**Background**

Contract sprayers and larger farms treat wet, steep or small fields that a tractor can't enter. They need a battery-powered, six-rotor crop-spraying drone that one crew carries in a van, fills at the field edge and flies all day. We plan 2,000 a year.

**Goals**

- Carry 16 litres (16 kg) of spray liquid.
- Take off at no more than 36 kg, with total thrust at least twice the take-off weight.
- Hover for 9 minutes with a full tank, landing with a fifth of the charge left.
- Spray at least 2.8 L/min at 3 bar, over a swath of 3 m or more from 2 m above the crop.
- Change batteries without tools in 2 minutes. Change a propeller in the field with hand tools.

**Constraints**

- Ready to fly, it must stand within a 2.7 m square pad, rotor sweep included.
- For transport it must fit a 1.25 m square floor space, 0.7 m high, with nothing taken off but the batteries.
- It runs on the customers' six-cell lithium packs: 22.2 V, 22 Ah, 90 x 206 x 76 mm, 2.5 kg each.
- The tank's outlet takes a standard G1/4 fitting.
- It works in rain, dust and pesticide mist, and is rinsed down after use.
- It must survive landings at twice its weight.
- Factory cost, without packs: 2,500 euros at most.

The designer's answer:

**What 16 litres asks of the rotors**

The structure is sized at 38.7 kg, because my mass estimate comes to more than the 36 kg allowed (see the check). That is 380 N, or 63 N per rotor in hover. I take 150 N per rotor at full speed: 6 x 150 / 380 = 2.4 times the weight.

The other load cases are:

- Arm: 150 N up at the rotor.
- Legs in flight: about 24 kg of liquid, tank, packs and gear hang below the body. At full thrust that is 24 x 9.81 x 2.4 / 4 = 140 N per leg.
- Landing at twice the weight: 190 N per leg.

**Choices that set the layout**

| Choice | Taken | Alternative | Why it loses |
|---|---|---|---|
| Propeller | 762 mm, axes 814 mm from the centre, 52 mm between tips, 2,390 mm overall | 914 mm | With the same tip gap it sweeps 2,846 mm, over the 2.7 m pad |
| | | 610 mm | Ideal hover power rises by 762/610 = 1.25, so 10.2 minutes become 8.2 |
| Stowing | Outer arms swing sideways, all the same way | Arms fold down | The rotor is 436 mm beyond the fold and the motor pod reaches 56 mm more; the arm is only 470 mm above the ground |
| Packs | In a bay in the tank's top, open to the rear | On the roof | 5 kg sits above the rotors, over the electronics hatch |
| Tank | Rotationally moulded | Blow moulded | The dearer tool is hard to recover on 2,000 a year |

Folding through 114° brings the rotor axes to 499 mm from the centre. The stowed craft covers about 1,090 x 1,000 mm. The satellite receiver on its mast is the highest point, at 587 mm.

**An arm that folds but doesn't rattle**

At the fold, thrust bends the arm with 150 N x 436 mm = 65 N m. An over-centre latch would be quicker, but one that springs open lets the arm swing in flight. I use a half-round cradle on each side and a ribbed sleeve that screws over both on a 4 mm pitch and seats on a cone. Cradle and sleeve carry the bending, so the M5 hinge bolt mainly guides. Both are nylon: their stress, creep and wear under this load must be worked out before release, and an arm cycled. A clip with a 33 mm mouth snaps onto the next arm's 35 mm tube for transport.

The inner arm is an eight-sided aluminium tube, 40 mm over flats with a 1.5 mm wall. The flats stop it turning in its clamps. At the outer clamp it sees 150 x 647 = 97 N m. Over about 1,870 mm³ that is 52 MPa, far below the 240 MPa yield of 6061-T6. The inner rivet holes see 44 MPa, about 130 MPa at their edges.

The outer arm is a 35 x 1.5 mm phenolic laminate tube. At the inner cross pin, 61 N m / 1,268 mm³ = 48 MPa, about half of what I assume for the laminate; the supplier's figures for wet tube and repeated loads must confirm that. Aluminium would be stiffer but adds 0.5 kg over six arms.

**Direct drive**

A propeller needs about 2.1 N m in hover and 5 N m at 4,500 rpm. The motor is rated at 2.4 N m and 5 N m peak, so no reducer is needed. At 115 rpm/V, 5 N m takes 60 A; the controller is rated at 80 A. Two sealed 6901 bearings carry the shaft, and a circlip under the lower one takes the thrust.

Each blade pulls on its pin with 68 g x 0.166 m x (471 rad/s)² = 2.5 kN. A plain 10 mm steel pin, held by a plate above and below, takes this in an eye 8 mm long: 31 MPa. The M6 bolt only clamps the upper plate.

**Hanging the tank from the legs**

Two plates 52 mm apart hold the arm roots. Four cast sockets under the lower plate grip 20 mm tube legs that lean out 19°. The tank bolts between the legs, which keeps the liquid near the centre as it drains. Each socket holds by one M3 pinch screw in stout ears. I estimate 840 N of grip against 140 N; this needs a pull test. With grip alone, one loose screw could drop the load, so an M3 bolt with a lock nut also runs through each leg at its socket, and another at its tank bracket. At 140 N a bolt presses on the leg's walls with 140 / (2 x 3 x 1.5) = 16 MPa. The bolts lie fore and aft, where a straight landing hardly strains the tube: its stress stays at 38 MPa, against 49 MPa with the holes a quarter turn round.

**Spraying clear of the craft**

Four nozzles hang under the two side arms and the two front arms, 278 mm below the arm axis and 192 mm above the ground. A 110-02 nozzle passes 0.8 L/min at 3 bar, so four pass 3.2 L/min. The liquid takes 16 W; a 60 W diaphragm pump fits the 72 W regulator. A 50 mesh filter protects it.

**Materials and processes**

| Pieces | Material | Process and what it asks |
|---|---|---|
| Body plates, battery plate | Phenolic laminate | Routed flat; no tool cost |
| Legs, outer arms, drop rods | Phenolic laminate | Sawn tube, jig-drilled |
| Fold, skid tees, brackets, leg and transport clips, blades | PA6-GF30 | Injection moulded with draft; bearing holes reamed |
| Motor mounts, covers, rotor caps, leg sockets | Aluminium A380 | Die cast; only working faces machined |
| Inner arms | Aluminium 6061-T6 | Extruded, sawn, drilled |
| Root clamps | Aluminium 6061-T6 | Laser-cut 10 mm plate, tapped |
| Canopy, lower shell | ABS | Injection moulded, painted |
| Tank | HDPE, 2.5 mm | Rotationally moulded; threaded bosses welded in |
| Bushes, arm collars | EPDM | Pressed |

The cost aim settles the motor mount. At 12,000 a year a casting tool pays, and milling from solid would waste most of each block.

**Power and hoses**

Two packs in series give 44.4 V. Full hover takes 6 x 17 A plus 1.7 A, 104 A in all, in 4 AWG leads. Each arm has its own 40 A slow fuse. The packs have no main fuse, since a blown one would drop the craft; pulling either pack plug cuts all drives. That leaves a short in the main leads free to start a fire (step 1 at the end).

Arm leads run inside the tubes with 65 mm of slack, of which folding takes 54. An 8 mm hose feeds a tee on each front leg, and 6 mm hoses run on under the arms.

**Building and mending it**

1. Lower plate, lower clamps and distribution board.
2. Lower shell, sockets, legs and electronics.
3. Arms, finished on the bench, then upper clamps and belly lid.
4. Tank with pump and battery plate, then the spray drops.
5. Top plate, hatch, canopy, propellers, packs.

The board comes out through the opening under the belly lid. Four M3 screws free a propeller. The packs lift over the rear stop and the plate's knob, and slide out to the rear.

**Check against the brief**

| Target | Verdict |
|---|---|
| 16 litres | To be tested: measure the usable volume |
| 36 kg at take-off | Missed: estimated 38.7 kg, 2.7 kg over (step 2 at the end) |
| Thrust twice the weight | To be tested on a thrust stand: 2.4 times by calculation, at 38.7 kg |
| 9 minutes | To be tested: 0.8 x 22 Ah x 60 / 104 A = 10.2 minutes |
| 2.8 L/min at 3 bar | Met on ratings: the nozzles pass 3.2 L/min, which the pump gives at 3.5 bar |
| 3 m swath | To be tested: outer nozzles are 1.6 m apart, with 110° fans |
| 2.7 m pad | Met: 2.39 m |
| Transport space | Met: 1.09 x 1.00 x 0.59 m |
| Battery change | To be timed: two straps, two plugs, no tools |
| Propeller change | Met: four screws |
| Packs and G1/4 outlet | Met; the packs' leads get QS10 plugs |
| Rain, dust, mist and rinsing | To be tested, above all on the motors, which draw cooling air through their coils |
| Landing at twice the weight | To be tested: the leg tube sees 38 MPa; the nylon joints need drops |
| 2,500 euros | Not costed; cast mounts, the rotationally moulded tank and routed plates serve it, but a priced parts list must show the total before release |

**Where I expect trouble**

- The outer arm tube is light but soft. With a modulus of 7 GPa it bends 15 mm at full thrust, so its vibration must be tested.
- Blade roots also bend under thrust, partly relieved by the centrifugal pull; they need a spin test, after a sum for root and eye together against the fatigue and creep strength of wet nylon.
- The nozzles are 401, 802 and 401 mm apart across the flight line, so evenness relies on overlapping fans.
- The bolts through the legs have 0.4 mm of play. A loose pinch screw would let the tank or a leg rattle and wear its holes, so tightening those screws is a controlled step.
- A landing that drags the skids bends the legs fore and aft, where the bolt holes take 23% of the tube's strength. The drops must include one, and one on a single skid, whose two legs can see twice the 38 MPa.

**What comes next**

The model that follows has neither of these changes yet, and both hold up its release:

1. Fuse each main lead at its pack socket. The fuse must bear full thrust and blow only on a dead short, which halves the voltage and ends a hover with a full tank anyway; its size, its breaking capacity and a place for it by the socket have to be worked out.
2. Take 2.7 kg, and whatever the new fuses add, out of the 38.7 - 16 - 5 = 17.7 kg that the craft weighs without liquid and packs. A weight list must show where, starting with the six arms and motors; if it can't, would the buyer accept 38.7 kg and the fuses?

design.py (build123d, millimetres) builds the pieces and their assembly, and ends with product, the parts list, where each made piece names the folder of its shop programs. Its other words: bodies: what moves as one, the first standing still; joins: how the copies of a body hold; joints: a tree, each at 0 in the pose drawn; stops: copies that meet at the end of a range; order: each copy with the way it comes from, and how far; show: about six seconds of the product at work; slings: cloth or cord fast to two bodies; carries: the load of its use; yearly: how many are made in a year; spec: the ratings, loads, sizes and flows of such a product; drives: what moves each axis; tools: tool points with their payload; balances: it walks, flies, swims or balances; harnesses: wires and cables with their ends, holds and runs, cut to length. Part 1 of 4:

FILE: design.py
"""Six-rotor crop-spraying drone with folding arms and a 16 litre tank. The nose points to +y."""
import functools
import math

from build123d import *


def sin(degrees):
    return math.sin(math.radians(degrees))


def cos(degrees):
    return math.cos(math.radians(degrees))


def tan(degrees):
    return math.tan(math.radians(degrees))


def swung(x, y, degrees):
    """The point (x, y) turned about the origin."""
    return x * cos(degrees) - y * sin(degrees), x * sin(degrees) + y * cos(degrees)


def both_sides(half):
    """The points of the right half, followed by their mirror images."""
    return [*half, *((-p[0], *p[1:]) for p in reversed(half))]


UP, DOWN, AHEAD, ASTERN, RIGHT = (0, 0, 1), (0, 0, -1), (0, 1, 0), (0, -1, 0), (1, 0, 0)
PITCH = {3: 0.5, 4: 0.7, 5: 0.8, 6: 1.0}  # ISO metric coarse
CLEAR = {3: 3.4, 4: 4.5, 5: 5.5, 6: 6.6}  # ISO 273 medium
CREST = 0.225  # flat of a coarse moulded thread, in pitches
DRAFT, CAST_DRAFT, CAST_STOCK = 1, 2, 0.4

# Layout
ARM_Z = 470
ROTOR_R = 814
ARM_ANGLES = range(0, 360, 60)
GAP_ANGLES = range(30, 360, 60)
ROTOR_ANGLES = (114, 100, 54, 88, 107, 98)
SPRAY_ARMS = 4

# Plates and arm roots
PLATE_T = 3
STACK_H = 52
FLOOR_Z, ROOF_Z = ARM_Z - STACK_H / 2, ARM_Z + STACK_H / 2
UNDER_Z = FLOOR_Z - PLATE_T
PLATE_SIDE = [(53, -168), (119, -130), (149, -96), (158, -54), (172, -38), (172, 38), (158, 54), (149, 96), (119, 130), (53, 168)]
TOP_PLAN = both_sides([(30, -156), *PLATE_SIDE, (28, 140)])
BOTTOM_PLAN = both_sides([*PLATE_SIDE, (28, 188)])
WELL_R, WELL_HALF, HATCH_GAP = 80, 24, 1
STANDOFFS = [swung(71, 0, a) for a in GAP_ANGLES]
HATCH_SLOTS = both_sides([(27, -38), (32, -20), (32, 20), (27, 38)])
SPARE_HOLES = [swung(x, y, a) for a in (30, 150, 210, 330) for x, y in ((124, 0), (148, -11), (148, 11))]
TUBE_AF, TUBE_WALL, TUBE_CORNER = 40, 1.5, 6
TUBE_START, TUBE_L = 92, 280
CLAMP_T, CLAMP_HALF, CLAMP_GAP, CLAMP_EAR, CLAMP_BAND = 10, 35, 1, 10, 3
CLAMP_XS = (TUBE_START + CLAMP_T / 2, 162)
POST_Y, PINCH_Y = 31.5, 25
LIMIT_Z, LIMIT_WASHER_T = -22.4, 0.5
COLLAR_D, COLLAR_FLANGE_D, COLLAR_IN, COLLAR_OUT = 52, 59, 7, 5
BUSH_L, BUSH_FLANGE, BUSH_BORE = 8, 2, 9.5  # a rubber bush grips the lead at each end of an arm
ROOT_LEAD_Z, POD_LEAD_Z = 5, -8

# Shell
SHELL_FACE = 182.2
SHELL_PLAN = both_sides([(56, -178), (127, -137), (157, -100), (168, -58), (182, -42), (182, 42), (168, 58), (157, 100),
                         (127, 137), (56, 178), (32, 200)])
SHELL_CORNER = 10
CANOPY_WALL, SHELL_WALL, SHELL_RIM = 1.8, 2.2, 3.2
LIP_INSET, LIP_H = 2, 9
BELLY_Z = -55
SHOULDER = dict(plan=both_sides([(78, -132), (128, -62), (136, 40), (84, 142)]), top=82, radius=420)
SPINE = dict(plan=both_sides([(57, -171), (90, -50), (90, 45), (33, 188)]), top=92, radius=340)
CANOPY_SCREW_EDGES, CANOPY_SCREW_Z = (2, 6, 10, 14, 18, 21), 5
SHELL_BOSSES = both_sides([(32, -122), (100, -52), (100, 52), (32, 122)])
LEAD_HOLES, LEAD_HOLE_D = both_sides([(128, -8)]), 25
SIDE_HOLE_EDGES, SIDE_HOLE_Z, SIDE_HOLE_D = (1, 19), -14, 16
BELLY_OPENING = both_sides([(40, -79), (105, -25), (105, 25), (40, 79)])  # the distribution board comes out this way
BELLY_LID_PLAN, BELLY_LID_T = both_sides([(46, -92), (111, -38), (111, 38), (46, 92)]), 2
BELLY_SCREWS = both_sides([(44, -86), (104, -36), (104, 36), (44, 86)])
BELLY_GASKET_W, BELLY_GASKET_FREE, BELLY_GASKET_T = 4, 1.5, 1
BELLY_LID_Z = BELLY_Z - BELLY_GASKET_T - BELLY_LID_T
SPRUE_Y = 98  # the sprue is cut off at a pad in the belly
LAMP_AT, LAMP_D, LAMP_H = (0, -122), 18, 9  # status lamp under the tail

# Distribution board and flight electronics
BOARD_T, BOARD_GAP, BOARD_R, BOARD_WING = 2, 4, 76, (184, 60)
BOARD_Z = UNDER_Z - BOARD_GAP - BOARD_T
VOLTS, LADEN_AMPS = 44.4, 17  # twelve cells; a rotor's current in hover with a full tank
PUMP_AMPS, REGULATOR_AMPS, MODULE_AMPS = 5, 1.5, 0.2
PACK_AMPS = len(ARM_ANGLES) * LADEN_AMPS + REGULATOR_AMPS + MODULE_AMPS
BOARD_SCREWS = [swung(52, 0, a) for a in (30, 150, 210, 330)]
SOCKET_R = 57
AUX_SOCKETS = [(0, SOCKET_R), (0, -SOCKET_R)]
TERMINAL_X, TERMINAL_Y, TERMINAL_HOLE, TERMINAL_H = 80, 10, 7, 3.5  # M5 screw terminals for the main leads
CONTROLLER, CONTROLLER_Y = (54, 38, 15), 16
POWER_MODULE, POWER_MODULE_Y = (40, 24, 13), -22
RECEIVER, RECEIVER_Y = (42, 24, 12), -142
REGULATOR, REGULATOR_Y = (47, 34, 24), 152

# Fold: x from the pin, along the arm
FOLD_X, PIN_Y, FOLD_ANGLE = 378, 32, 114
BUTT_X, FRAME_X, SOCKET_X = -2, -14, -68
SOCKET_AF, FRAME_HALF, LUG_HALF = 47, 26, 19.95
RIVET_XS, RIVET_D, RIVET_SEAT = (-56, -24), 3.2, SOCKET_AF / 2 + 0.5
WIRE_BORE = 32
KNUCKLE_D, KNUCKLE_END, KNUCKLE_BOSS, STOP_HALF = 40, 74, 6, 2
STOP_TIP_Y = PIN_Y + 11
CRADLE_END, CRADLE_D, CRADLE_TIP_D, CONE_FROM = 46, 46.4, 44.6, 41
LOCK_PITCH, LOCK_FROM, LOCK_TURNS, LOCK_PLAY = 4, 8, 3, 0.3
LOCK_THREAD = (CRADLE_D, LOCK_PITCH, 1.5)
SLEEVE_END, SLEEVE_D, SLEEVE_RIBS, SLEEVE_TURNS = 78, 55, 30, 10
PIN_XS, PIN_D, PIN_L = (28, 37), 4, 6  # the sleeve covers these cross pins
CLIP_AT, CLIP_POST, CLIP_HALF, CLIP_T, CLIP_STOWED = (-8, -34), 11, 17, 11, 188
CLIP_REACH, CLIP_RANGE, CLIP_MOUTH = 71, 170, 33
OUTER_D, OUTER_WALL, OUTER_FROM = 35, 1.5, 1
KNUCKLE_BORE, SEAT_FROM = OUTER_D + 0.15, OUTER_FROM + 0.5  # room for the glue; the seat's floor as moulded
HOSE_CLIP_R, HOSE_CLIP_DROP = 569, 26
MAST_X, MAST_FOOT_W, MAST_FOOT_H, MAST_EAR = 297, 18, 42, 28
MAST_D, MAST_WALL, MAST_FROM, MAST_L = 10, 1, 24, 78
PUCK_Z = MAST_FROM + MAST_L

# Propulsion unit: x from the rotor's axis, z from the arm's
MOUNT_R, MOUNT_WALL, DECK_Z, DECK_T = 42, 2, 21, 3
NOSE_X, NOSE_HALF, NOSE_H = 52, 24, 6
COVER_Z, FIN_H, FIN_PITCH = -20, 5, 6
GRIP_X, TUBE_STOP_X, GRIP_WALL, GRIP_EAR, GRIP_GAP = -103, -43, 2.5, 10, 0.4
MOUNT_GASKET_T = 1  # squeezed into the gap that lets the clamp close
GRIP_SCREWS = [(x, y) for x in (-94, -62) for y in (-22, 22)]
NOSE_SCREWS = [(44, -18.5), (44, 18.5)]
LENS_HALF, LENS_H = 12, 14
DRAIN_X = -35  # water that runs in past the stator leaves here; the controller is potted
PHASE_Y, ESC_H, ESC_BACK = 32, 15, -24
PEG_X, PEG_D = -62, 4  # a peg in the mount's seat enters the tube and keeps the rotor's axis upright
TUBE_END_X = TUBE_STOP_X - BUSH_FLANGE
OUTER_L = ROTOR_R + TUBE_END_X - FOLD_X - OUTER_FROM
STATOR_D, STATOR_BORE, STATOR_Z, STATOR_H, SLOTS, POLES = 81, 52, 27, 18, 36, 40
STATOR_TOP = STATOR_Z + STATOR_H
HUB_D, PILOT_D = 54, 28
HUB_SCREWS, HUB_VENTS = ([swung(19, 0, a) for a in range(first, 360, 90)] for first in (45, 0))
SHAFT_D, BEARING_D, BEARING_W = 12, 24, 6  # bearing 6901
JOURNAL_D, HOUSING_D = SHAFT_D - 0.01, BEARING_D - 0.02  # g6 and N7: the shaft slides through the pressed-in bearings
PRELOAD_H, WAVE_T = 0.9, 0.2  # a wave washer lifts the bell against its circlip
BEARING_ZS = (DECK_Z - DECK_T, STATOR_TOP - BEARING_W)
SHAFT_END, SHAFT_SEAT_D, SHAFT_HEAD_D, SHAFT_HEAD_H = 14.5, 14, 16, 2
GROOVE_D, GROOVE_W = 11.5, 1.1  # circlip DIN 471 12 x 1
BELL_D, YOKE_BORE, YOKE_Z, CAP_Z, BELL_TOP = 88, 85.5, 23, 49, 54
FAN_Z, FAN_H, FAN_D = 50, 2.5, 77.5  # cooling air enters under the yoke, rises between the coils and leaves by this slot
VANES, VANE_T, VANE_FROM, VANE_Z = 18, 2.2, 21, 47.8
PRESS, SLIP, STRETCH = 0.05, 0.04, 0.8  # on the diameter; rubber and foam are stretched on
PROP_SCREWS = [swung(11.5, 0, a) for a in range(45, 360, 90)]
PIVOT_X, ROOT_R, ROOT_T, SHIM_T = 25, 13, 6, 0.5
EYE_D, EYE_T = 17, 8  # a boss on each face of the root lengthens the eye
BASE_T, STRAP_T, BLOCK_HALF, BLADE_SWING = 7, 3, 11.7, 91
GATE_RELIEF_R = ROOT_R + 0.8  # the stub of the gate on a blade's root swings in this relief of the middle block
PIVOT_D, PIVOT_HOLE, PIVOT_SPIGOT, PIVOT_SCREW = 10, 10.1, 8, 6  # each blade pulls with 2500 N at full speed: 31 MPa on its eye
PIVOT_HEAD_D, PIVOT_HEAD_H = 13, 1.5
BLADE_FLOAT, BLADE_SPRING_D, BLADE_SPRING_H = 0.3, 16, 0.8  # a sunk wave washer takes up the float and sets the friction
BLOCK_H = BASE_T + BLADE_FLOAT + EYE_T + 2 * SHIM_T
SPRING_SEAT_Z = BASE_T + BLADE_FLOAT - BLADE_SPRING_H
BLADE_Z = BELL_TOP + BLOCK_H - SHIM_T - EYE_T / 2
# x from the pivot, leading edge, trailing edge, pitch angle, thickness, edge land
BLADE_ROWS = [(14, 12.4, -12.4, 0, 5.2, 4.6), (26, 13, -13.5, 2, 5.2, 3.6), (46, 17, -23, 12, 5, 1.8), (72, 23, -35, 18.5, 4.6, 1.2),
              (104, 26, -39, 17.5, 4.4, 1.1), (150, 25, -36, 14, 4.2, 1),
              (205, 21, -30, 11, 3.8, 1), (260, 17, -23, 9, 3.2, 1), (310, 12, -17, 7.5, 2.6, 1), (340, 7, -14, 7, 2, 1), (356, -1, -12, 6.5, 1.4, 1)]

# Spray drops: z from the arm's axis
ROD_X, ROD_SCREW_Y = -12, 17
ROD_ROOT_Z, ROD_ROOT_H, ROD_FLANGE_T = COVER_Z - FIN_H, 30, 3
ROD_L, ROD_PORT_Z, ROD_SCREW_UP = 184, -84, 7
ROD_END_Z = ROD_ROOT_Z - ROD_FLANGE_T - ROD_L
NOZZLE_H, NOZZLE_STEM, NOZZLE_CAP_H = 42, 16, 24
NOZZLE_TURNS = (0, -60, 60, 0)  # every fan lies across the line of flight
FEED_BEND_Z, FEED_R, FEED_ANGLE, FEED_TAIL = -103.5, 25, 58, 32
UNION_L, PORT_DEEP = 32, 12

# Landing gear: the leg's frame has its origin on the skid, z up the leg and x outward
SKID_X, SKID_HALF, CUSHION_D, CUSHION_FROM = 280, 288, 38, 100
SKID_Z = CUSHION_D / 2
LEG_Y, LEG_LEAN, LEG_D, LEG_WALL, LEG_FROM = 75, 19, 20, 1.5, 13
CUSHION_WALL = (CUSHION_D - LEG_D + STRETCH) / 2
LEG_BORE = LEG_D + 0.1  # before the pinch screws close it
LEG_TOP = (UNDER_Z - SHELL_WALL - SKID_Z) / cos(LEG_LEAN)
LEG_TOP_X = SKID_X - LEG_TOP * sin(LEG_LEAN)
LEG_L = 422
LEG_SOCKET_L, LEG_FLANGE_T = 42, 5
LEG_EAR_X, LEG_EAR_HALF, LEG_EAR_Z = 15.5, 6.5, 6 - LEG_SOCKET_L  # stout ears: in flight the tank and the packs hang on their grip, backed by a cross bolt
LEG_RIVETS = [(x, y) for x in (-14, 9) for y in (-17, 17)]
LEG_WELL_X, LEG_WELL_HALF = 112, 23
BAND_D, EAR_X, EAR_HALF, SLIT = 26, 17.5, 4, 1.6
TEE_HALF, TEE_H, TEE_EAR_Z, TEE_PAD = 21, 46, 39, 12.5  # the skid is too thin for a thread, so its bolt goes through
BRACKET_AT, BRACKET_H, BRACKET_PINCH, BRACKET_LUG_Y, BRACKET_LUG = 243, 28, 8, 18, (-21, 13)
LEG_BOLT_PAD, SOCKET_BOLT, BRACKET_BOLT = 12.5, -30, 10.5  # the cross bolts lie fore and aft, where a landing hardly strains the leg
LEG_BOLT_ZS = (BRACKET_AT - BRACKET_BOLT, LEG_TOP + SOCKET_BOLT)
HOLDER_AT, HOLDER_H, HOLDER_Y = 338, 20, 28
LEG_CLIP_H, LEG_CLIP_X, PORT_D, EYE_EAR = 12, 20.5, 14, 15
SPLITTER_AT, SPLITTER_UP, AERIAL_AT = 335, 13.5, 392
XT90, QS10, QS10_PITCH = (21, 10), (30, 15), 14  # across the housings of the arm plugs and the pack plugs

# Tank. A facet row is an edge of the ridge, from this corner to the next: x, y, lean above, lean below.
TANK_WALL, TANK_ROUND = 2.5, 10
TANK_GAP = 23
RIDGE_Z, RIDGE_KINK, RIDGE_CLIMB = 212, 120, 26
RIDGE_X = SKID_X - (RIDGE_Z - SKID_Z) * tan(LEG_LEAN) - (TANK_GAP + TANK_ROUND) / cos(LEG_LEAN)
TAIL_Y, TAIL_LEAN, CHIN_Y, CHIN_LEAN = -205, 2, 292, 42
TANK_TOP, NOSE_TOP, SUMP_Z, BAY_Z = 306, 314, 128, 282
BELLY_FACETS = [(0, TAIL_Y, TAIL_LEAN, 24), (104, TAIL_Y, 12, 52), (RIDGE_X, -128, LEG_LEAN, 64), (RIDGE_X, RIDGE_KINK, 20, 40),
                (60, 232, 20, 46), (0, 232)]
KEEL_FACETS = [(0, -190, 40, 28), (88, -190, 20, 27), (98, RIDGE_KINK, 4, 10), (68, 262, 4, 24), (32, CHIN_Y, 4, CHIN_LEAN), (0, CHIN_Y)]
BAY_HALF, BAY_FRONT = 104, 108
NOTCH_YS, PANEL_DEEP, PANEL_SLOPE = (-32, 26), 4, 32
FILLER_Y, FILLER_D, FILLER_PITCH, FILLER_TOP = 230, 100, 5, 344  # the neck stands upright
OUTLET_Y, OUTLET_D, OUTLET_PITCH, OUTLET_END = 84, 40, 4, 106
FILLER_THREAD, OUTLET_THREAD = (FILLER_D, FILLER_PITCH, 1.8), (OUTLET_D, OUTLET_PITCH, 1.7)
NECK_TURNS, FILLER_PLAY, OUTLET_PLAY = 2, 0.5, 0.3
GASKET_T, LID_T, FILLER_SKIRT, OUTLET_SKIRT = 2, 3, 24, 20
GASKET_FREE, FILLER_GASKET, OUTLET_GASKET = 2.5, (FILLER_D + 1.6, FILLER_D - 12), (OUTLET_D + 1.1, OUTLET_D - 10)
FOAM_FREE = 3  # the filler's gaskets are of closed-cell foam, which a hand can squeeze
STRAINER_R, STRAINER_T, STRAINER_H, STRAINER_NECK = FILLER_D / 2 - TANK_WALL - 0.6, 1.2, 42, 5
FILLER_CAP_Z = FILLER_TOP + STRAINER_T + 2 * GASKET_T  # a gasket on each side of the strainer's flange
ELBOW_THREAD, ELBOW_PITCH = 13.157, 1.337  # G1/4
INSERT_FLANGE = 2
WELD_BOSS = {4: (10, 16, 1.5, 10), 6: (16, 32, 1.8, 14)}  # 200 N on an M6 boss load its weld with 0.3 MPa and the wall with 0.8
TRAY_Z, TRAY_T = BAY_Z + INSERT_FLANGE, 2
TRAY_PLAN = both_sides([(26, -204), (34, -180), (100, -168), (100, 84), (86, 98)])
SHOULDER_INSERTS = both_sides([(130, -78), (130, 72)])
PACK, PACK_Y = (90, 206, 76), -52
PACK_Z = TRAY_Z + TRAY_T
PACK_STOP, STOP_SCREW_X, TRAY_KNOB_Y = (122, 10, 8), 55, -190
STOP_YS = [PACK_Y + side * (PACK[1] + PACK_STOP[1] + 2) / 2 for side in (-1, 1)]
TRAY_SCREWS = both_sides([(STOP_SCREW_X, y) for y in STOP_YS])
BELT_YS, BELT_W, BELT_T = [PACK_Y + side * 58 for side in (-1, 1)], 20, 1.2
PUMP_PLATE_T = 3
PUMP_PLATE_Z = SUMP_Z - INSERT_FLANGE - PUMP_PLATE_T
PUMP_PLATE_SCREWS = both_sides([(42, -138), (42, -4)])
PUMP_Y, PUMP_DROP, BARB_Y, BARB_DROP, BARB_X = -70, 32, 38, 19, 42
PUMP_FEET = both_sides([(35, -22), (35, 10)])
TEE_X, TEE_ARM = 86, 21
FILTER_X, FILTER_PORT, FILTER_EAR, FILTER_EAR_T = -47, 26, -17, 5
BOWL_THREAD, BOWL_Z, BOWL_NECK = (20, 1.5), -10, 5
RADAR_PLATE, RADAR_Z, RADAR = (108, 84, 2), 22, (58, 70, 20)
RADAR_PLATE_SCREWS = both_sides([(46, -10), (46, 30)])
RADAR_SCREWS = both_sides([(20, 0)])


# Sketches and features that several pieces share

def outline(points, radius=0):
    """A polygon with rounded corners."""
    area = sum(a[0] * b[1] - a[1] * b[0] for a, b in zip(points, [*points[1:], points[0]]))
    with BuildSketch() as sketch:
        Polygon(*(points if area > 0 else points[::-1]), align=None)
        if radius:
            fillet(sketch.vertices(), radius)
    return sketch.sketch


def inset(points, by):
    """An anticlockwise polygon with each side moved inward."""
    moved = []
    for a, b, c in zip([points[-1], *points], points, [*points[1:], points[0]]):
        u, v = (Vector(b) - Vector(a)).normalized(), (Vector(c) - Vector(b)).normalized()
        reach = by / (1 + u.dot(v))
        moved.append((b[0] - (u.Y + v.Y) * reach, b[1] + (u.X + v.X) * reach))
    return moved


def octagon(flats, radius):
    return outline([swung(flats / 2 / cos(22.5), 0, 22.5 + 45 * k) for k in range(8)], radius)


def turned(profile, axis=Axis.Z):
    """A solid of revolution from (radius, place along the axis) points."""
    with BuildPart() as solid:
        with BuildSketch(Plane.XZ):
            add(outline(profile if axis == Axis.Z else [(x, r) for r, x in profile]))
        revolve(axis=axis)
    return solid.part


def ring(outer, inner, z0, z1):
    return turned([(inner / 2, z0), (outer / 2, z0), (outer / 2, z1), (inner / 2, z1)])


def rod(at, along, d, length):
    return Solid.make_cylinder(d / 2, length, Plane(at, z_dir=along))


def block(x0, x1, y0, y1, z0, z1):
    return Solid.make_box(x1 - x0, y1 - y0, z1 - z0, Plane((x0, y0, z0)))


def ruled(sections):
    """A solid with straight flanks from one placed sketch to the next."""
    return Solid.make_loft([section.face().outer_wire() for section in sections], ruled=True)


def drafted(sketch, half, draft=DRAFT):
    """A sketch raised to both sides of its parting plane, with draft."""
    with BuildPart() as solid:
        extrude(sketch, amount=half, taper=draft)
        mirror(about=Plane.XY)
    return solid.part


def coarse_thread(d, pitch, high, play, turns):
    """Whole turns of a 60 degree ridge on the diameter d, along z; with play, the groove that it runs in."""
    crest, root, tip = d / 2 + high + play, d / 2 - 0.3, (CREST * pitch + play) / 2
    foot = tip + (crest - root) * tan(30)
    with BuildPart() as turn:
        with BuildLine() as path:
            Helix(pitch, pitch, root)
        sweep(Plane.XZ * outline([(root, -foot), (crest, -tip), (crest, tip), (root, foot)]), path.line, is_frenet=True)
    return [Pos(0, 0, (k + 0.5) * pitch) * turn.part for k in turns]


def hole(at, along, d, depth):
    return dict(at=tuple(at), along=tuple(along), d=d, depth=depth)


def tapped(at, along, size, depth):
    return dict(hole(at, along, size - PITCH[size], depth + 3 * PITCH[size]), tap=size, tap_depth=depth)


def reamed(at, along, d, depth):
    return dict(hole(at, along, round(d - 0.2, 1), depth), ream=d)


def bores(holes):
    """What drills, reamers and taps take away."""
    return [rod(h["at"], h["along"], h.get("ream", h["d"]), h["depth"]) for h in holes] + [rod(h["at"], h["along"], h["tap"], h["tap_depth"])
                                                                                           for h in holes if "tap" in h]


def point(place, x=0, y=0, z=0):
    return tuple((place * Pos(x, y, z)).position)


def way(place, x=0, y=0, z=0):
    return tuple((place * Pos(x, y, z)).position - place.position)


def facing(at, out):
    """A place whose z points out of a face."""
    return Plane(at, z_dir=out).location


def on_shell(edge, z, depth=0):
    """A place in the middle of one side of the shell."""
    a, b = Vector(SHELL_PLAN[edge]), Vector(SHELL_PLAN[(edge + 1) % len(SHELL_PLAN)])
    return facing((a + b) / 2 + Vector(0, 0, z), (b - a).cross(Vector(UP))) * Pos(0, 0, -depth)


def ridge_z(y):
    return RIDGE_Z + max(y - RIDGE_KINK, 0) * tan(RIDGE_CLIMB)


# Frames of the links
BODY = Pos(0, 0, ARM_Z)
ARMS = [BODY * Rot(0, 0, a) for a in ARM_ANGLES]
FOLDS = [arm * Pos(FOLD_X, 0, 0) for arm in ARMS]
MOTORS = [arm * Pos(ROTOR_R, 0, 0) for arm in ARMS]
ROTORS = [motor * Rot(0, 0, turn - a) for motor, turn, a in zip(MOTORS, ROTOR_ANGLES, ARM_ANGLES)]
PIVOTS = [rotor * Rot(0, 0, a) * Pos(PIVOT_X, 0, BLADE_Z) for rotor in ROTORS for a in (0, 180)]
DROPS = [motor * Pos(ROD_X, 0, 0) for motor in MOTORS[:SPRAY_ARMS]]
NOZZLES = [drop * Pos(0, 0, ROD_END_Z) * Rot(0, 0, turn) for drop, turn in zip(DROPS, NOZZLE_TURNS)]
FEED_END = Pos(-FEED_R, 0, FEED_BEND_Z) * Rot(0, -FEED_ANGLE, 0) * Pos(FEED_R, 0, FEED_TAIL)
UNIONS = [drop * FEED_END * Pos(0, 0, UNION_L / 2 - PORT_DEEP) for drop in DROPS]
FLIP = Rot(180, 0, 0)
LEGS = [Rot(0, 0, a) * Pos(SKID_X, y, SKID_Z) * Rot(0, -LEG_LEAN, 0) for a in (0, 180) for y in (-LEG_Y, LEG_Y)]  # right rear, right front, left front, left rear
BRACKETS = [leg * Pos(0, 0, BRACKET_AT) * Rot(180 * (k % 2), 0, 0) for k, leg in enumerate(LEGS)]
HOLDERS = [LEGS[0] * Pos(0, 0, HOLDER_AT), LEGS[3] * Pos(0, 0, HOLDER_AT) * FLIP]
MAIN_PLUGS = [holder * Pos(0, -HOLDER_Y, 0) * Rot(90, 0, 0) for holder in HOLDERS]
LEG_CLIPS = [LEGS[1] * Pos(0, 0, SPLITTER_AT), LEGS[2] * Pos(0, 0, SPLITTER_AT), LEGS[0] * Pos(0, 0, AERIAL_AT)]
*SPLITTERS, AERIAL = [clip * Pos(LEG_CLIP_X, 0, 0) for clip in LEG_CLIPS]
LEG_SCREWS = [swung(LEG_TOP_X + x, side * LEG_Y + y, a) for a in (0, 180) for side in (-1, 1) for x, y in LEG_RIVETS]
TAIL = Pos(0, TAIL_Y, RIDGE_Z) * Rot(90 - TAIL_LEAN, 0, 0) * Pos(0, RADAR_Z, TANK_ROUND)
CHIN = Pos(0, CHIN_Y, ridge_z(CHIN_Y)) * Rot(-90 - CHIN_LEAN, 0, 0) * Pos(0, 0, TANK_ROUND)
RADAR_BACK = TAIL * Pos(0, 0, INSERT_FLANGE + RADAR_PLATE[2])
PUMP = Pos(0, PUMP_Y, PUMP_PLATE_Z)
MAIN_TEE = PUMP * Pos(TEE_X, BARB_Y, -BARB_DROP)
TEE_EYE = (TEE_X, PUMP_Y + BARB_Y - 11)
FILTER = PUMP * Pos(FILTER_X, BARB_Y, -BARB_DROP)
FILTER_EYE = (FILTER_X, PUMP_Y + BARB_Y + FILTER_EAR)
FILLER = Pos(0, FILLER_Y, FILLER_CAP_Z)
STRAINER = Pos(0, FILLER_Y, FILLER_TOP + GASKET_T)
OUTLET = Pos(0, OUTLET_Y, OUTLET_END - GASKET_T) * FLIP
MOUNT_INSERTS = [bracket * facing((-TANK_GAP, BRACKET_LUG_Y, 0), (1, 0, 0)) for bracket in BRACKETS]
TRAY_INSERTS, KNOB_INSERT = [Pos(x, y, BAY_Z) for x, y in TRAY_SCREWS], Pos(0, TRAY_KNOB_Y, BAY_Z)
PLATE_INSERTS = [*(Pos(x, y, SUMP_Z) * FLIP for x, y in PUMP_PLATE_SCREWS), *(TAIL * Pos(x, y, 0) for x, y in RADAR_PLATE_SCREWS)]
SPARE_INSERTS = [*(Pos(x, y, TANK_TOP) for x, y in SHOULDER_INSERTS), *(Pos(x, 140, NOSE_TOP) for x in (-50, 50)),
                 *(CHIN * Pos(x, y, -PANEL_DEEP) for x, y in both_sides([(22, 80), (32, 125)]))]
TANK_INSERTS = {6: MOUNT_INSERTS, 4: [*TRAY_INSERTS, KNOB_INSERT, *PLATE_INSERTS, *SPARE_INSERTS]}

# Holes that are drilled in jigs
SADDLE_HOLES = [*(tapped((0, y, -STACK_H / 2), UP, 3, 7) for y in (-POST_Y, POST_Y)),
                *(tapped((0, y, -CLAMP_GAP / 2), DOWN, 3, 8) for y in (-PINCH_Y, PINCH_Y)),
                tapped((-CLAMP_T / 2, 0, LIMIT_Z), (1, 0, 0), 3, CLAMP_T + 1)]
CLAMP_CAP_HOLES = [*(tapped((0, y, STACK_H / 2), DOWN, 3, 7) for y in (-POST_Y, POST_Y)),
                   *(hole((0, y, CLAMP_GAP / 2), UP, CLEAR[3], CLAMP_EAR + 1) for y in (-PINCH_Y, PINCH_Y)),
                   tapped((0, 0, TUBE_AF / 2 + CLAMP_BAND), DOWN, 3, CLAMP_BAND + 1)]
RIVETS = [Rot(a, 0, 0) * Pos(x, 0, RIVET_SEAT) for x in RIVET_XS for a in range(0, 360, 90)]
INNER_ARM_HOLES = [hole((CLAMP_T / 2, 0, TUBE_AF / 2), DOWN, CLEAR[3], 4),
                   *(hole(point(Pos(FOLD_X - TUBE_START, 0, 0) * rivet, z=-4), way(rivet, z=-1), RIVET_D + 0.1, 4) for rivet in RIVETS)]
FOLD_SOCKET_HOLES = [*(hole(point(rivet), way(rivet, z=-1), RIVET_D + 0.1, 6) for rivet in RIVETS),
                     reamed((0, PIN_Y, FRAME_HALF), DOWN, 5.1, 2 * FRAME_HALF + 3), hole((*CLIP_AT, CLIP_POST), DOWN, 4.2, 2 * CLIP_POST + 2)]
KNUCKLE_HOLES = [reamed((0, PIN_Y, KNUCKLE_D / 2), DOWN, 5.1, KNUCKLE_D + 3),
                 *(hole((x, CRADLE_D / 2, 0), (0, -1, 0), PIN_D + 0.1, 8) for x in PIN_XS)]
OUTER_ARM_HOLES = [*(hole((x - OUTER_FROM, OUTER_D / 2, 0), (0, -1, 0), PIN_D + 0.1, 4) for x in PIN_XS),
                   hole((OUTER_L + PEG_X - TUBE_END_X, 0, OUTER_D / 2), DOWN, PEG_D + 0.1, 4)]
CLIP_HOLES = [hole((0, 0, CLIP_HALF), DOWN, 4.2, 2 * CLIP_HALF + 2)]
MOUNT_HOLES = [*(hole((x, y, GRIP_EAR), DOWN, CLEAR[3], GRIP_EAR + 2) for x, y in GRIP_SCREWS),
               *(hole((x, y, NOSE_H), DOWN, CLEAR[3], NOSE_H + 2) for x, y in NOSE_SCREWS),
               *(hole((x, y, DECK_Z), DOWN, CLEAR[4], DECK_T + 2) for x, y in HUB_SCREWS)]
COVER_HOLES = [*(tapped((x, y, 0), DOWN, 3, GRIP_EAR + 2) for x, y in GRIP_SCREWS), *(tapped((x, y, -GRIP_GAP), DOWN, 3, 8) for x, y in NOSE_SCREWS),
               *(tapped((ROD_X, y, ROD_ROOT_Z), UP, 3, 9) for y in (-ROD_SCREW_Y, ROD_SCREW_Y)),
               hole((DRAIN_X, FIN_PITCH / 2, COVER_Z), UP, 2, MOUNT_WALL + 2)]
STATOR_HUB_HOLES = [*(tapped((x, y, DECK_Z), UP, 4, 9) for x, y in HUB_SCREWS), *(hole((x, y, STATOR_TOP), DOWN, 9.5, 29) for x, y in HUB_VENTS),
                    *(hole((*swung(HUB_D / 2, 0, a + b), (DECK_Z + STATOR_Z) / 2), (*swung(-1, 0, a + b), 0), 4, 7)
                      for a in range(0, 360, 90) for b in (-7, 7))]  # air reaches the vents through these, and water leaves
ROTOR_CAP_HOLES = [tapped((x, y, BELL_TOP), DOWN, 3, 10) for x, y in PROP_SCREWS]
STRAP_HOLES = [reamed((x, 0, STRAP_T), DOWN, PIVOT_SPIGOT, STRAP_T + 4) for x in (-PIVOT_X, PIVOT_X)]
BLADE_HOLES = [reamed((0, 0, EYE_T / 2), DOWN, PIVOT_HOLE, EYE_T + 5)]
DROP_ROD_HOLES = [hole((-LEG_D / 2, 0, ROD_PORT_Z - ROD_END_Z), (1, 0, 0), 11, 8),
                  *(hole((*swung(LEG_D / 2, 0, a), ROD_SCREW_UP), (*swung(-1, 0, a), 0), CLEAR[3], 4) for a in sorted(set(NOZZLE_TURNS)))]
SKID_HOLES = [hole((LEG_D / 2, y, 0), (-1, 0, 0), CLEAR[3], LEG_D + 2) for y in (-LEG_Y, LEG_Y)]
LEG_HOLES = [hole((0, LEG_D / 2, z - LEG_FROM), (0, -1, 0), CLEAR[3], LEG_D + 2) for z in LEG_BOLT_ZS]


def pinch_hole(z, turn=0, x=EAR_X, half=EAR_HALF):
    return hole((*swung(x, -half - 1, turn), z), (*swung(0, 1, turn), 0), CLEAR[3], 2 * half + 3)


def leg_bolt_holes(z):
    """A cross bolt's way through a band round the leg, with flat seats for its head and its nut."""
    start = LEG_BOLT_PAD + 1.5
    return [hole((0, -start, z), (0, 1, 0), CLEAR[3], 2 * start), *(hole((0, side * start, z), (0, -side, 0), 8, 1.5) for side in (-1, 1))]


LEG_SOCKET_TOP = Rot(0, LEG_LEAN, 0)
LEG_SOCKET_HOLES = [pinch_hole(LEG_EAR_Z, 0, LEG_EAR_X, LEG_EAR_HALF), *leg_bolt_holes(SOCKET_BOLT),
                    *(tapped(point(LEG_SOCKET_TOP, x, y), way(LEG_SOCKET_TOP, z=-1), 3, LEG_FLANGE_T + 1) for x, y in LEG_RIVETS)]
SKID_TEE_HOLES = [pinch_hole(TEE_EAR_Z, 90), pinch_hole(TEE_EAR_Z, 270), hole((TEE_PAD, 0, 0), (-1, 0, 0), CLEAR[3], 2 * TEE_PAD + 2)]
BRACKET_HOLES = [pinch_hole(-BRACKET_PINCH), pinch_hole(BRACKET_PINCH),
                 *leg_bolt_holes(-BRACKET_BOLT), *leg_bolt_holes(BRACKET_BOLT)]  # it fits either way up, and the lower hole takes the bolt
HOLDER_HOLES = [pinch_hole(0, 90)]
LEG_CLIP_HOLES = [pinch_hole(0, 90), hole((LEG_CLIP_X + EAR_HALF + 1, -EYE_EAR, 0), (-1, 0, 0), CLEAR[3], 2 * EAR_HALF + 3)]
MAST_FOOT_HOLES = [hole((0, -EAR_HALF - 1, -MAST_EAR), (0, 1, 0), CLEAR[3], 2 * EAR_HALF + 3)]
TANK_HOLES = [hole(point(place), way(place, z=-1), WELD_BOSS[d][0], d + 4) for d, places in TANK_INSERTS.items() for place in places]
CANOPY_SCREWS = [on_shell(edge, CANOPY_SCREW_Z) for edge in CANOPY_SCREW_EDGES]
SIDE_HOLES = [on_shell(edge, SIDE_HOLE_Z) for edge in SIDE_HOLE_EDGES]
CANOPY_HOLES = [hole(point(screw), way(screw, z=-1), CLEAR[3], 4) for screw in CANOPY_SCREWS]
SHELL_HOLES = [*(hole(point(screw, z=-1), way(screw, z=-1), 4, 8) for screw in CANOPY_SCREWS),
               *(hole(point(side), way(side, z=-1), SIDE_HOLE_D, 9) for side in SIDE_HOLES)]


# Body

def shell_level(by, z, size=1):
    return Pos(0, 0, z) * outline([(x * size, y * size) for x, y in inset(SHELL_PLAN, by)], max(SHELL_CORNER - by, 6) * size)


def canopy_tier(plan, top, radius, wall):
    """A raised panel of the canopy: sloping flanks under a ball-shaped crown."""
    with BuildPart() as tier:
        add(ruled([Pos(0, 0, z) * outline(inset(plan, by + 1.1 * wall), 16) for by, z in ((0, 36), (28, 94))]))
        add(Pos(0, 0, top - radius) * Rot(0, 90, 0) * Solid.make_sphere(radius - wall), mode=Mode.INTERSECT)
    return tier.part


@functools.cache
def canopy_body(wall):
    with BuildPart() as body:
        add(ruled([shell_level(wall, -wall), shell_level(0.6 + wall, 32 - 0.4 * wall), shell_level(8 + 0.55 * wall, 41 - 0.9 * wall),
                   shell_level(8, 58 - 1.05 * wall, 0.7), shell_level(8, 68 - wall, 0.4)]))
        add(canopy_tier(**SHOULDER, wall=wall))
        add(canopy_tier(**SPINE, wall=wall))
    return body.part


def arm_openings(d=COLLAR_D):
    return [rod((*swung(SHELL_FACE - 8, 0, a), 0), (*swung(1, 0, a), 0), d, 12) for a in ARM_ANGLES]


def make_canopy(drilled=True):
    with BuildPart() as canopy:
        add(canopy_body(0))
        add(canopy_body(CANOPY_WALL), mode=Mode.SUBTRACT)
        add(arm_openings(), mode=Mode.SUBTRACT)
        if drilled:
            add(bores(CANOPY_HOLES), mode=Mode.SUBTRACT)
    return canopy.part


def shell_room(rim, wall):
    return ruled([shell_level(rim, LIP_H + 1), shell_level(0.7 + rim, -30), shell_level(6 + 1.2 * wall, -42 + 0.3 * wall),
                  shell_level(26 + 0.3 * wall, BELLY_Z + wall)])


def leg_wells(wall):
    """Closed pockets in the belly; a leg socket clamps the roof of each to the bottom plate."""
    plan = [(LEG_WELL_X, -LEG_WELL_HALF), (190, -LEG_WELL_HALF), (190, LEG_WELL_HALF), (LEG_WELL_X, LEG_WELL_HALF)]
    levels = [Pos(0, 0, z) * outline(inset(plan, by - wall), 4 + wall) for by, z in ((-1.5, BELLY_Z - 2), (0, UNDER_Z - ARM_Z - SHELL_WALL + wall))]
    return [Rot(0, 0, a) * Pos(0, y, 0) * ruled(levels) for a in (0, 180) for y in (-LEG_Y, LEG_Y)]


def make_lower_shell(drilled=True):
    boss_top = UNDER_Z - ARM_Z
    with BuildPart() as shell:
        add(ruled([shell_level(0, 0), shell_level(0.8, -31), shell_level(6, -42), shell_level(26, BELLY_Z)]))
        add(ruled([shell_level(LIP_INSET, -1), shell_level(LIP_INSET + 0.2, LIP_H)]))
        add(shell_room(SHELL_RIM, SHELL_WALL).cut(*leg_wells(SHELL_WALL)), mode=Mode.SUBTRACT)
        for screw in CANOPY_SCREWS:  # pads for the canopy's inserts
            pad = Plane(point(screw)[:2], x_dir=way(screw, z=-1))
            add(ruled([pad.offset(z) * outline([(2.8, -half), (deep, -half), (deep, half), (2.8, half)])
                       for z, deep, half in ((LIP_H, 5.2, 4), (-35, 5.7, 4.5))]))
        with Locations(*SHELL_BOSSES):
            add(turned([(0, BELLY_Z + 1), (3.7, BELLY_Z + 1), (3.2, boss_top), (1.25, boss_top), (1.1, boss_top - 12),
                        (0.95, BELLY_Z + 3), (0, BELLY_Z + 3)]))
        with Locations(*((x, y, BELLY_Z) for x, y in BELLY_SCREWS)):  # the lid lands on these bosses as its gasket is squeezed
            add(turned([(0, -BELLY_GASKET_T), (3, -BELLY_GASKET_T), (3.4, 1), (3.2, 9), (0, 9)]))
            add(turned([(0, -BELLY_GASKET_T), (1.2, -BELLY_GASKET_T), (1.05, 1), (1.15, 9), (0, 9)]), mode=Mode.SUBTRACT)
        with Locations((0, SPRUE_Y, BELLY_Z)):
            add(turned([(0, -BELLY_GASKET_T), (3.2, -BELLY_GASKET_T), (4, 0), (0, 0)]))
        extrude(Pos(0, 0, BELLY_Z) * outline(BELLY_OPENING, 6), amount=SHELL_WALL, mode=Mode.SUBTRACT)
        add(arm_openings(), mode=Mode.SUBTRACT)
        for a in ARM_ANGLES:  # the lip is cut back beside each collar
            notch = outline(both_sides([(COLLAR_D / 2 + 1, 0), (COLLAR_D / 2 + 2, LIP_H + 1)]))
            extrude(Rot(0, 0, a) * (Plane.YZ.offset(SHELL_FACE - 8) * notch), amount=12, mode=Mode.SUBTRACT)
        add(leg_wells(0) + [rod((x, y, boss_top), DOWN, 4, SHELL_WALL) for x, y in LEG_SCREWS], mode=Mode.SUBTRACT)
        add([rod((x, y, BELLY_Z), UP, LEAD_HOLE_D, SHELL_WALL) for x, y in LEAD_HOLES] + [rod((*LAMP_AT, BELLY_Z), UP, LAMP_D, SHELL_WALL)],
            mode=Mode.SUBTRACT)
        if drilled:
            add(bores(SHELL_HOLES), mode=Mode.SUBTRACT)
    return shell.part


def make_belly_lid():
    with BuildPart() as lid:
        with BuildSketch():
            add(outline(BELLY_LID_PLAN, 10))
            with Locations(*BELLY_SCREWS):
                Circle(CLEAR[3] / 2, mode=Mode.SUBTRACT)
        extrude(amount=BELLY_LID_T)
    return lid.part


def make_belly_gasket():
    with BuildPart() as gasket:
        with BuildSketch():
            add(outline(inset(BELLY_OPENING, -BELLY_GASKET_W), 6 + BELLY_GASKET_W))
            add(outline(BELLY_OPENING, 6), mode=Mode.SUBTRACT)
        extrude(amount=-BELLY_GASKET_FREE)
    return gasket.part


def at_clamps(y):
    return [swung(x, side * y, a) for a in ARM_ANGLES for x in CLAMP_XS for side in (-1, 1)]


def well(gap):
    return outline(inset([swung(WELL_R, y, a) for a in ARM_ANGLES for y in (-WELL_HALF, WELL_HALF)], gap), 8 - gap)


def make_top_plate():
    with BuildPart() as plate:
        with BuildSketch():
            add(outline(TOP_PLAN, 8))
            add(well(0), mode=Mode.SUBTRACT)
            with Locations(*at_clamps(POST_Y), *SPARE_HOLES):
                Circle(CLEAR[3] / 2, mode=Mode.SUBTRACT)
            with Locations(*at_clamps(PINCH_Y), *(swung(CLAMP_XS[0], 0, a) for a in ARM_ANGLES)):  # a key reaches the clamp screws here
                Circle(3, mode=Mode.SUBTRACT)
        extrude(amount=PLATE_T)
    return plate.part


def make_bottom_plate():
    with BuildPart() as plate:
        with BuildSketch():
            add(outline(BOTTOM_PLAN, 8))
            with Locations(*at_clamps(POST_Y), *STANDOFFS, *BOARD_SCREWS, *SHELL_BOSSES, *LEG_SCREWS):
                Circle(CLEAR[3] / 2, mode=Mode.SUBTRACT)
            with PolarLocations(SOCKET_R, len(ARM_ANGLES)):  # the board's sockets stand up through the plate
                RectangleRounded(15, 26, 2.5, mode=Mode.SUBTRACT)
            with Locations(*AUX_SOCKETS):
                RectangleRounded(15, 10, 2.5, mode=Mode.SUBTRACT)
            with PolarLocations(sum(CLAMP_XS) / 2, len(ARM_ANGLES)):  # lightening windows
                RectangleRounded(36, 34, 8, mode=Mode.SUBTRACT)
        extrude(amount=PLATE_T)
    return plate.part


def make_hatch():
    with BuildPart() as hatch:
        with BuildSketch():
            add(well(HATCH_GAP))
            with PolarLocations(WELL_R + 2, len(ARM_ANGLES)):  # finger notches
                Circle(9, mode=Mode.SUBTRACT)
            with Locations(*STANDOFFS):
                Circle(CLEAR[3] / 2, mode=Mode.SUBTRACT)
            with Locations(*HATCH_SLOTS):
                RectangleRounded(18, 9, 2.5, mode=Mode.SUBTRACT)
            with Locations(*((x, y + math.copysign(3, y)) for x, y in HATCH_SLOTS)):  # a step passes a plug's latch
                RectangleRounded(8, 9, 2.5, mode=Mode.SUBTRACT)
        extrude(amount=PLATE_T)
    return hatch.part


def clamp_saddle_plan():
    foot, top = -STACK_H / 2, -CLAMP_GAP / 2
    with BuildSketch() as plan:
        add(outline(both_sides([(CLAMP_HALF, foot), (CLAMP_HALF, foot + 12), (PINCH_Y + 5, foot + 17), (PINCH_Y + 5, top)]), 1))
        add(octagon(TUBE_AF, TUBE_CORNER), mode=Mode.SUBTRACT)
    return plan.sketch


def make_clamp_saddle():
    with BuildPart() as saddle:
        extrude(Plane.YZ * clamp_saddle_plan(), amount=CLAMP_T / 2, both=True)
        add(bores(SADDLE_HOLES), mode=Mode.SUBTRACT)
    return saddle.part


def clamp_cap_plan():
    post, crown = PINCH_Y + 3.1, TUBE_AF / 2 + CLAMP_BAND
    with BuildSketch() as plan:
        add(outline(both_sides([(PINCH_Y + 5, CLAMP_GAP / 2), (CLAMP_HALF, 7), (CLAMP_HALF, STACK_H / 2), (post, STACK_H / 2), (post, CLAMP_EAR),
                                (22, CLAMP_EAR), (21, 13), (11, crown)]), 0.3))
        add(octagon(TUBE_AF, TUBE_CORNER), mode=Mode.SUBTRACT)
    return plan.sketch


def make_clamp_cap():
    with BuildPart() as cap:
        extrude(Plane.YZ * clamp_cap_plan(), amount=CLAMP_T / 2, both=True)
        add(bores(CLAMP_CAP_HOLES), mode=Mode.SUBTRACT)
    return cap.part


def make_arm_collar():
    with BuildPart() as collar:
        add(turned([(0, -COLLAR_IN), (COLLAR_D / 2 - 0.5, -COLLAR_IN), (COLLAR_D / 2, 1 - COLLAR_IN), (COLLAR_D / 2, 0), (COLLAR_FLANGE_D / 2, 0),
                    (COLLAR_FLANGE_D / 2, 2), (COLLAR_D / 2 - 1, COLLAR_OUT), (0, COLLAR_OUT)], Axis.X))
        extrude(Plane.YZ * octagon(TUBE_AF - STRETCH, TUBE_CORNER), amount=COLLAR_IN, both=True, mode=Mode.SUBTRACT)
    return collar.part


def make_distribution_board():
    with BuildPart() as board:
        with BuildSketch() as plan:
            Circle(BOARD_R)
            Rectangle(*BOARD_WING)
            fillet([corner for corner in plan.vertices() if abs(corner.Y) > 1], 4)
            with Locations(*BOARD_SCREWS):
                Circle(1.6, mode=Mode.SUBTRACT)
            with GridLocations(2 * TERMINAL_X, 2 * TERMINAL_Y, 2, 2):
                Circle(TERMINAL_HOLE / 2, mode=Mode.SUBTRACT)
        extrude(amount=BOARD_T)
    return board.part


# Arm

def make_inner_arm():
    with BuildPart() as arm:
        with BuildSketch(Plane.YZ):
            add(octagon(TUBE_AF, TUBE_CORNER))
            add(octagon(TUBE_AF - 2 * TUBE_WALL, TUBE_CORNER - TUBE_WALL), mode=Mode.SUBTRACT)
        extrude(amount=TUBE_L)
        add(bores(INNER_ARM_HOLES), mode=Mode.SUBTRACT)
    return arm.part


def make_root_bush():
    with BuildPart() as bush:
        extrude(Plane.YZ * octagon(TUBE_AF, TUBE_CORNER), amount=-BUSH_FLANGE)
        split(bisect_by=Plane.XY.offset(LIMIT_Z + 5))  # clear of the limit washer
        extrude(Plane.YZ * octagon(TUBE_AF - 2 * TUBE_WALL + STRETCH, TUBE_CORNER - TUBE_WALL), amount=BUSH_L, taper=3)
        add(block(CLAMP_T / 2 - 2, BUSH_L, -2, 2, 13.5, TUBE_AF / 2), mode=Mode.SUBTRACT)  # the retaining screw's tip bites into this slot
        add(rod((-BUSH_FLANGE, 0, ROOT_LEAD_Z), RIGHT, BUSH_BORE, BUSH_FLANGE + BUSH_L), mode=Mode.SUBTRACT)
    return bush.part


def make_pod_bush():
    flange, r = OUTER_D / 2 - 0.3, OUTER_D / 2 - OUTER_WALL
    with BuildPart() as bush:
        add(turned([(0, -BUSH_L), (r, -BUSH_L), (r + STRETCH / 2, 0), (flange, 0), (flange, BUSH_FLANGE), (0, BUSH_FLANGE)], Axis.X))
        add(rod((-BUSH_L, 0, POD_LEAD_Z), RIGHT, BUSH_BORE, BUSH_FLANGE + BUSH_L), mode=Mode.SUBTRACT)
    return bush.part


def lock_thread(play, first, last):
    return [Plane.YZ.offset(LOCK_FROM) * turn for turn in coarse_thread(*LOCK_THREAD, play, range(first, last))]


def lock_half(side, start):
    """One half of the thread and of the 10 degree cone that the sleeve draws together."""
    with BuildPart() as half:
        add(turned([(0, start - 0.5), (CRADLE_D / 2, start), (CRADLE_D / 2, CONE_FROM), (CRADLE_TIP_D / 2, CRADLE_END), (0, CRADLE_END + 0.6)],
                   Axis.X))
        for turn in lock_thread(0, 0, LOCK_TURNS):
            add(turn)
        split(bisect_by=Plane((LOCK_FROM, 0.4 * side, 0), z_dir=(-tan(0.6), side, 0)))
    return half.part


def core_pin(at, d, half):
    """A hole that two tapered pins of the mould form."""
    return Pos(*at) * turned([(0, -half), (d / 2, -half), (d / 2 - half * tan(0.6), 0), (d / 2, half), (0, half)])


def fork_room():
    """The gap between the socket's two lugs."""
    return ruled([Plane.XZ.offset(-y) * outline([(-24, -half), (12, -half), (12, half), (-24, half)])
                  for y, half in ((11, LUG_HALF), (91, LUG_HALF + 0.8))])


def cradle_r(x):
    return KNUCKLE_D / 2 + (x - BUTT_X) * tan(0.6)

def make_fold_socket(drilled=True):
    tube_end = TUBE_START + TUBE_L - FOLD_X
    ledge = PIN_Y - STOP_HALF
    frame = [(FRAME_X, -24.6), (BUTT_X, -24.6), (BUTT_X, 12), (6, 23), (6, 38), (-11, 38), (-18, 25), (FRAME_X, 12)]
    pockets = [[(-11.5, -22.5), (-4.5, -22.5), (-4.5, -12), (-11.5, -12)], [(-11.5, -10), (-4.5, -10), (-4.5, 10), (-11.5, 10)],
               [(-11.5, 12), (-7.5, 12), (-3.5, 25), (-5, 26)],
               [(-5, 13), (3.5, 24), (3.5, 27), (-1, 26)], [(-13, 16), (-7, 28), (-15.5, 25)], [(-14, 28), (-5.5, 31), (-5.5, 36), (-9.5, 36)]]
    with BuildPart() as socket:
        add(drafted(outline(frame, 2), FRAME_HALF, 0.6))
        for k, pocket in enumerate(pockets):  # ribs fan out from the pin
            floor = 2 if k == 0 else LUG_HALF + 2.5
            cut = ruled([Pos(0, 0, floor) * outline(inset(pocket, (FRAME_HALF - floor) * tan(DRAFT))), Pos(0, 0, FRAME_HALF) * outline(pocket)])
            add([cut, cut.mirror(Plane.XY)], mode=Mode.SUBTRACT)
        add(fork_room(), mode=Mode.SUBTRACT)
        extrude(outline([(-12.7, 10), (-9.3, 10), (-9.6, ledge), (-12.4, ledge)]), amount=LUG_HALF + 1, both=True)  # this web ties the lugs and stops the fold
        add(ruled([Plane.YZ.offset(SOCKET_X) * octagon(SOCKET_AF - 0.6, 9), Plane.YZ.offset(BUTT_X - 0.5) * octagon(SOCKET_AF - 0.2, 9)]))
        with Locations(*RIVETS):  # flat seats for the rivets
            add(turned([(0, -1.5), (4.9, -1.5), (3.6, 0), (0, 0)]))
        with Locations((sum(RIVET_XS) / 2, 0, SOCKET_AF / 2)):  # blank boss for a mast
            add(turned([(0, -1), (7, -1), (6.5, 1.2), (0, 1.2)]))
        add(lock_half(-1, BUTT_X - 1))
        add(turned([(0, BUTT_X - 0.3), (cradle_r(BUTT_X) + 0.05, BUTT_X - 0.3), (cradle_r(60) + 0.05, 60), (0, 60)], Axis.X), mode=Mode.SUBTRACT)
        with BuildSketch(mode=Mode.PRIVATE) as post:  # the transport clip turns on this post
            with Locations(CLIP_AT):
                Circle(4.5)
                Rectangle(3.4, 10, align=(Align.CENTER, Align.MIN))
        add(drafted(post.sketch, CLIP_POST))
        add([core_pin(CLIP_AT, 4, CLIP_POST), core_pin((0, PIN_Y), 4.8, FRAME_HALF)], mode=Mode.SUBTRACT)
        add(ruled([Plane.YZ.offset(SOCKET_X) * octagon(TUBE_AF + 1.2, TUBE_CORNER), Plane.YZ.offset(tube_end) * octagon(TUBE_AF, TUBE_CORNER)]),
            mode=Mode.SUBTRACT)
        add(turned([(0, tube_end), (WIRE_BORE / 2 + 1, tube_end), (WIRE_BORE / 2 + 1.5, BUTT_X), (0, BUTT_X)], Axis.X), mode=Mode.SUBTRACT)
        if drilled:
            add(bores(FOLD_SOCKET_HOLES), mode=Mode.SUBTRACT)
    return socket.part


def make_fold_knuckle(machined=True):
    r, butt = KNUCKLE_D / 2, BUTT_X - 0.3
    with BuildPart() as knuckle:
        add(turned([(0, butt), (r - 0.5, butt), (r, BUTT_X + 0.2), (cradle_r(CRADLE_END + 1), CRADLE_END + 1), (r, CRADLE_END + 3),
                    (r, KNUCKLE_END - 1), (r - 0.5, KNUCKLE_END), (0, KNUCKLE_END)], Axis.X))
        add(lock_half(1, LOCK_FROM - 0.5))
        with BuildSketch(mode=Mode.PRIVATE) as lug:
            add(outline([(1.2, 4), (5.7, 4), (5.7, PIN_Y), (1.2, PIN_Y)]))
            with Locations((0, PIN_Y)):
                Circle(KNUCKLE_BOSS)
                Rectangle(12.4, 2 * STOP_HALF, rotation=180 - FOLD_ANGLE, align=(Align.MIN, Align.CENTER))  # this nose meets the socket's web
            split(bisect_by=Plane((0, STOP_TIP_Y, 0), z_dir=(0, -1, 0)))
        add(drafted(lug.sketch, LUG_HALF, 0.6))
        add(core_pin((0, PIN_Y), 4.8, LUG_HALF), mode=Mode.SUBTRACT)
        add(turned([(0, butt), (WIRE_BORE / 2 + 1, butt), (WIRE_BORE / 2, SEAT_FROM), (OUTER_D / 2 - 0.45, SEAT_FROM),
                    (OUTER_D / 2 + 0.22, KNUCKLE_END - 1.2), (OUTER_D / 2 + 0.6, KNUCKLE_END), (0, KNUCKLE_END)], Axis.X), mode=Mode.SUBTRACT)
        if machined:
            add([rod((OUTER_FROM, 0, 0), RIGHT, KNUCKLE_BORE, KNUCKLE_END), *bores(KNUCKLE_HOLES)], mode=Mode.SUBTRACT)
    return knuckle.part


def make_lock_sleeve(threaded=True):
    waist, bore, neck = CRADLE_END + 4, CRADLE_D / 2 + LOCK_PLAY, KNUCKLE_D / 2 + LOCK_PLAY
    run = 2 * (CRADLE_END - CONE_FROM) / (CRADLE_D - CRADLE_TIP_D)  # the sleeve seats on the cone, with 2 mm of travel in hand
    with BuildPart() as sleeve:
        add(turned([(bore + 0.3, LOCK_FROM), (SLEEVE_D / 2, LOCK_FROM), (SLEEVE_D / 2 - 1.5, waist), (23.6, waist + 5),
                    (23, SLEEVE_END - 2), (21, SLEEVE_END),
                    (OUTER_D / 2 + LOCK_PLAY, SLEEVE_END), (OUTER_D / 2 + LOCK_PLAY, SLEEVE_END - 2), (neck, SLEEVE_END - 2),
                    (neck + 0.25, waist + 3),
                    *((r, CONE_FROM + 0.1 + (CRADLE_D / 2 - r) * run) for r in (CRADLE_TIP_D / 2 - 0.3, bore))], Axis.X))
        for turn in lock_thread(LOCK_PLAY, -1, LOCK_TURNS + 1) if threaded else []:
            add(turn, mode=Mode.SUBTRACT)
        rib = ruled([Plane.YZ.offset(x) * outline(both_sides([(half, r - 0.5), (half - 0.5, r + 1)]))
                     for x, r, half in ((LOCK_FROM, SLEEVE_D / 2, 1.9), (waist, SLEEVE_D / 2 - 1.5, 1.5))])
        add([Rot(360 / SLEEVE_RIBS * k, 0, 0) * rib for k in range(SLEEVE_RIBS)])
    return sleeve.part


def make_transport_clip(drilled=True):
    jaw = OUTER_D / 2
    flank = [(-5, CLIP_POST), (-5, CLIP_HALF), (8, CLIP_HALF), (20, 23), (36, 23), (50, 16), (CLIP_REACH - 6, jaw + 4), (CLIP_REACH + 6, jaw + 3.5),
             (CLIP_REACH + 17, jaw + 6), (CLIP_REACH + 18, jaw + 3), (CLIP_REACH + 7, CLIP_MOUTH / 2), (CLIP_REACH, CLIP_MOUTH / 2)]
    with BuildPart() as clip:
        with BuildSketch(mode=Mode.PRIVATE) as profile:
            add(outline([(6, CLIP_POST), *flank, *((x, -z) for x, z in reversed(flank)), (6, -CLIP_POST)]))
            with Locations((CLIP_REACH, 0)):
                Circle(jaw + 0.1, mode=Mode.SUBTRACT)
        add(Rot(90, 0, 0) * drafted(profile.sketch, CLIP_T / 2, 0.6))
        for face in (Plane.XZ, Plane.XZ.reverse()):  # pockets leave a grid of ribs
            with BuildSketch(face.offset(-CLIP_T / 2)):
                with Locations((30, 0)):
                    with GridLocations(11, 9, 4, 3):
                        Rectangle(9, 7)
                for side in (-1, 1):
                    add(outline([(x, side * z) for x, z in ((9, 14.5), (46.5, 14.5), (35.5, 20.5), (21, 20.5))]))
                with Locations((55.5, -13), (55.5, 13)):
                    Circle(1.5)
            extrude(amount=CLIP_T / 2 - 1.2, taper=DRAFT, mode=Mode.SUBTRACT)
        if drilled:
            add(bores(CLIP_HOLES), mode=Mode.SUBTRACT)
    return clip.part


def tube(d, wall, at, along, length, holes=()):
    with BuildPart() as piece:
        with BuildSketch(Plane(at, z_dir=along)):
            Circle(d / 2)
            Circle(d / 2 - wall, mode=Mode.SUBTRACT)
        extrude(amount=length)
        if holes:
            add(bores(holes), mode=Mode.SUBTRACT)
    return piece.part


def make_outer_arm():
    return tube(OUTER_D, OUTER_WALL, (0, 0, 0), (1, 0, 0), OUTER_L, OUTER_ARM_HOLES)


def make_hose_clip():
    with BuildPart() as clip:
        with BuildSketch(Plane.YZ):
            Circle(OUTER_D / 2 + 2.5)
            with Locations((0, 3 - HOSE_CLIP_DROP)):
                SlotOverall(17, 11, rotation=90)
            Circle((OUTER_D - STRETCH) / 2, mode=Mode.SUBTRACT)
            with Locations((0, -HOSE_CLIP_DROP)):
                Circle(3, mode=Mode.SUBTRACT)
        extrude(amount=4, both=True)
    return clip.part


def make_mast_foot(drilled=True):
    with BuildPart() as foot:
        with BuildSketch(mode=Mode.PRIVATE) as band:
            add(octagon(TUBE_AF + 6, TUBE_CORNER + 3))
            Rectangle(2 * EAR_HALF, MAST_EAR + 5, align=(Align.CENTER, Align.MAX))
            add(octagon(TUBE_AF, TUBE_CORNER), mode=Mode.SUBTRACT)
            Rectangle(SLIT, 40, align=(Align.CENTER, Align.MAX), mode=Mode.SUBTRACT)
        add(Plane.YZ * drafted(band.sketch, MAST_FOOT_W / 2, 0.6))
        add(turned([(0, MAST_FROM - 2), (8, MAST_FROM - 2), (7.5, MAST_FOOT_H), (MAST_D / 2 + 0.25, MAST_FOOT_H),
                    (MAST_D / 2 + 0.05, MAST_FROM), (0, MAST_FROM)]))
        if drilled:
            add(bores(MAST_FOOT_HOLES), mode=Mode.SUBTRACT)
    return foot.part


def make_mast():
    return tube(MAST_D, MAST_WALL, (0, 0, 0), UP, MAST_L)
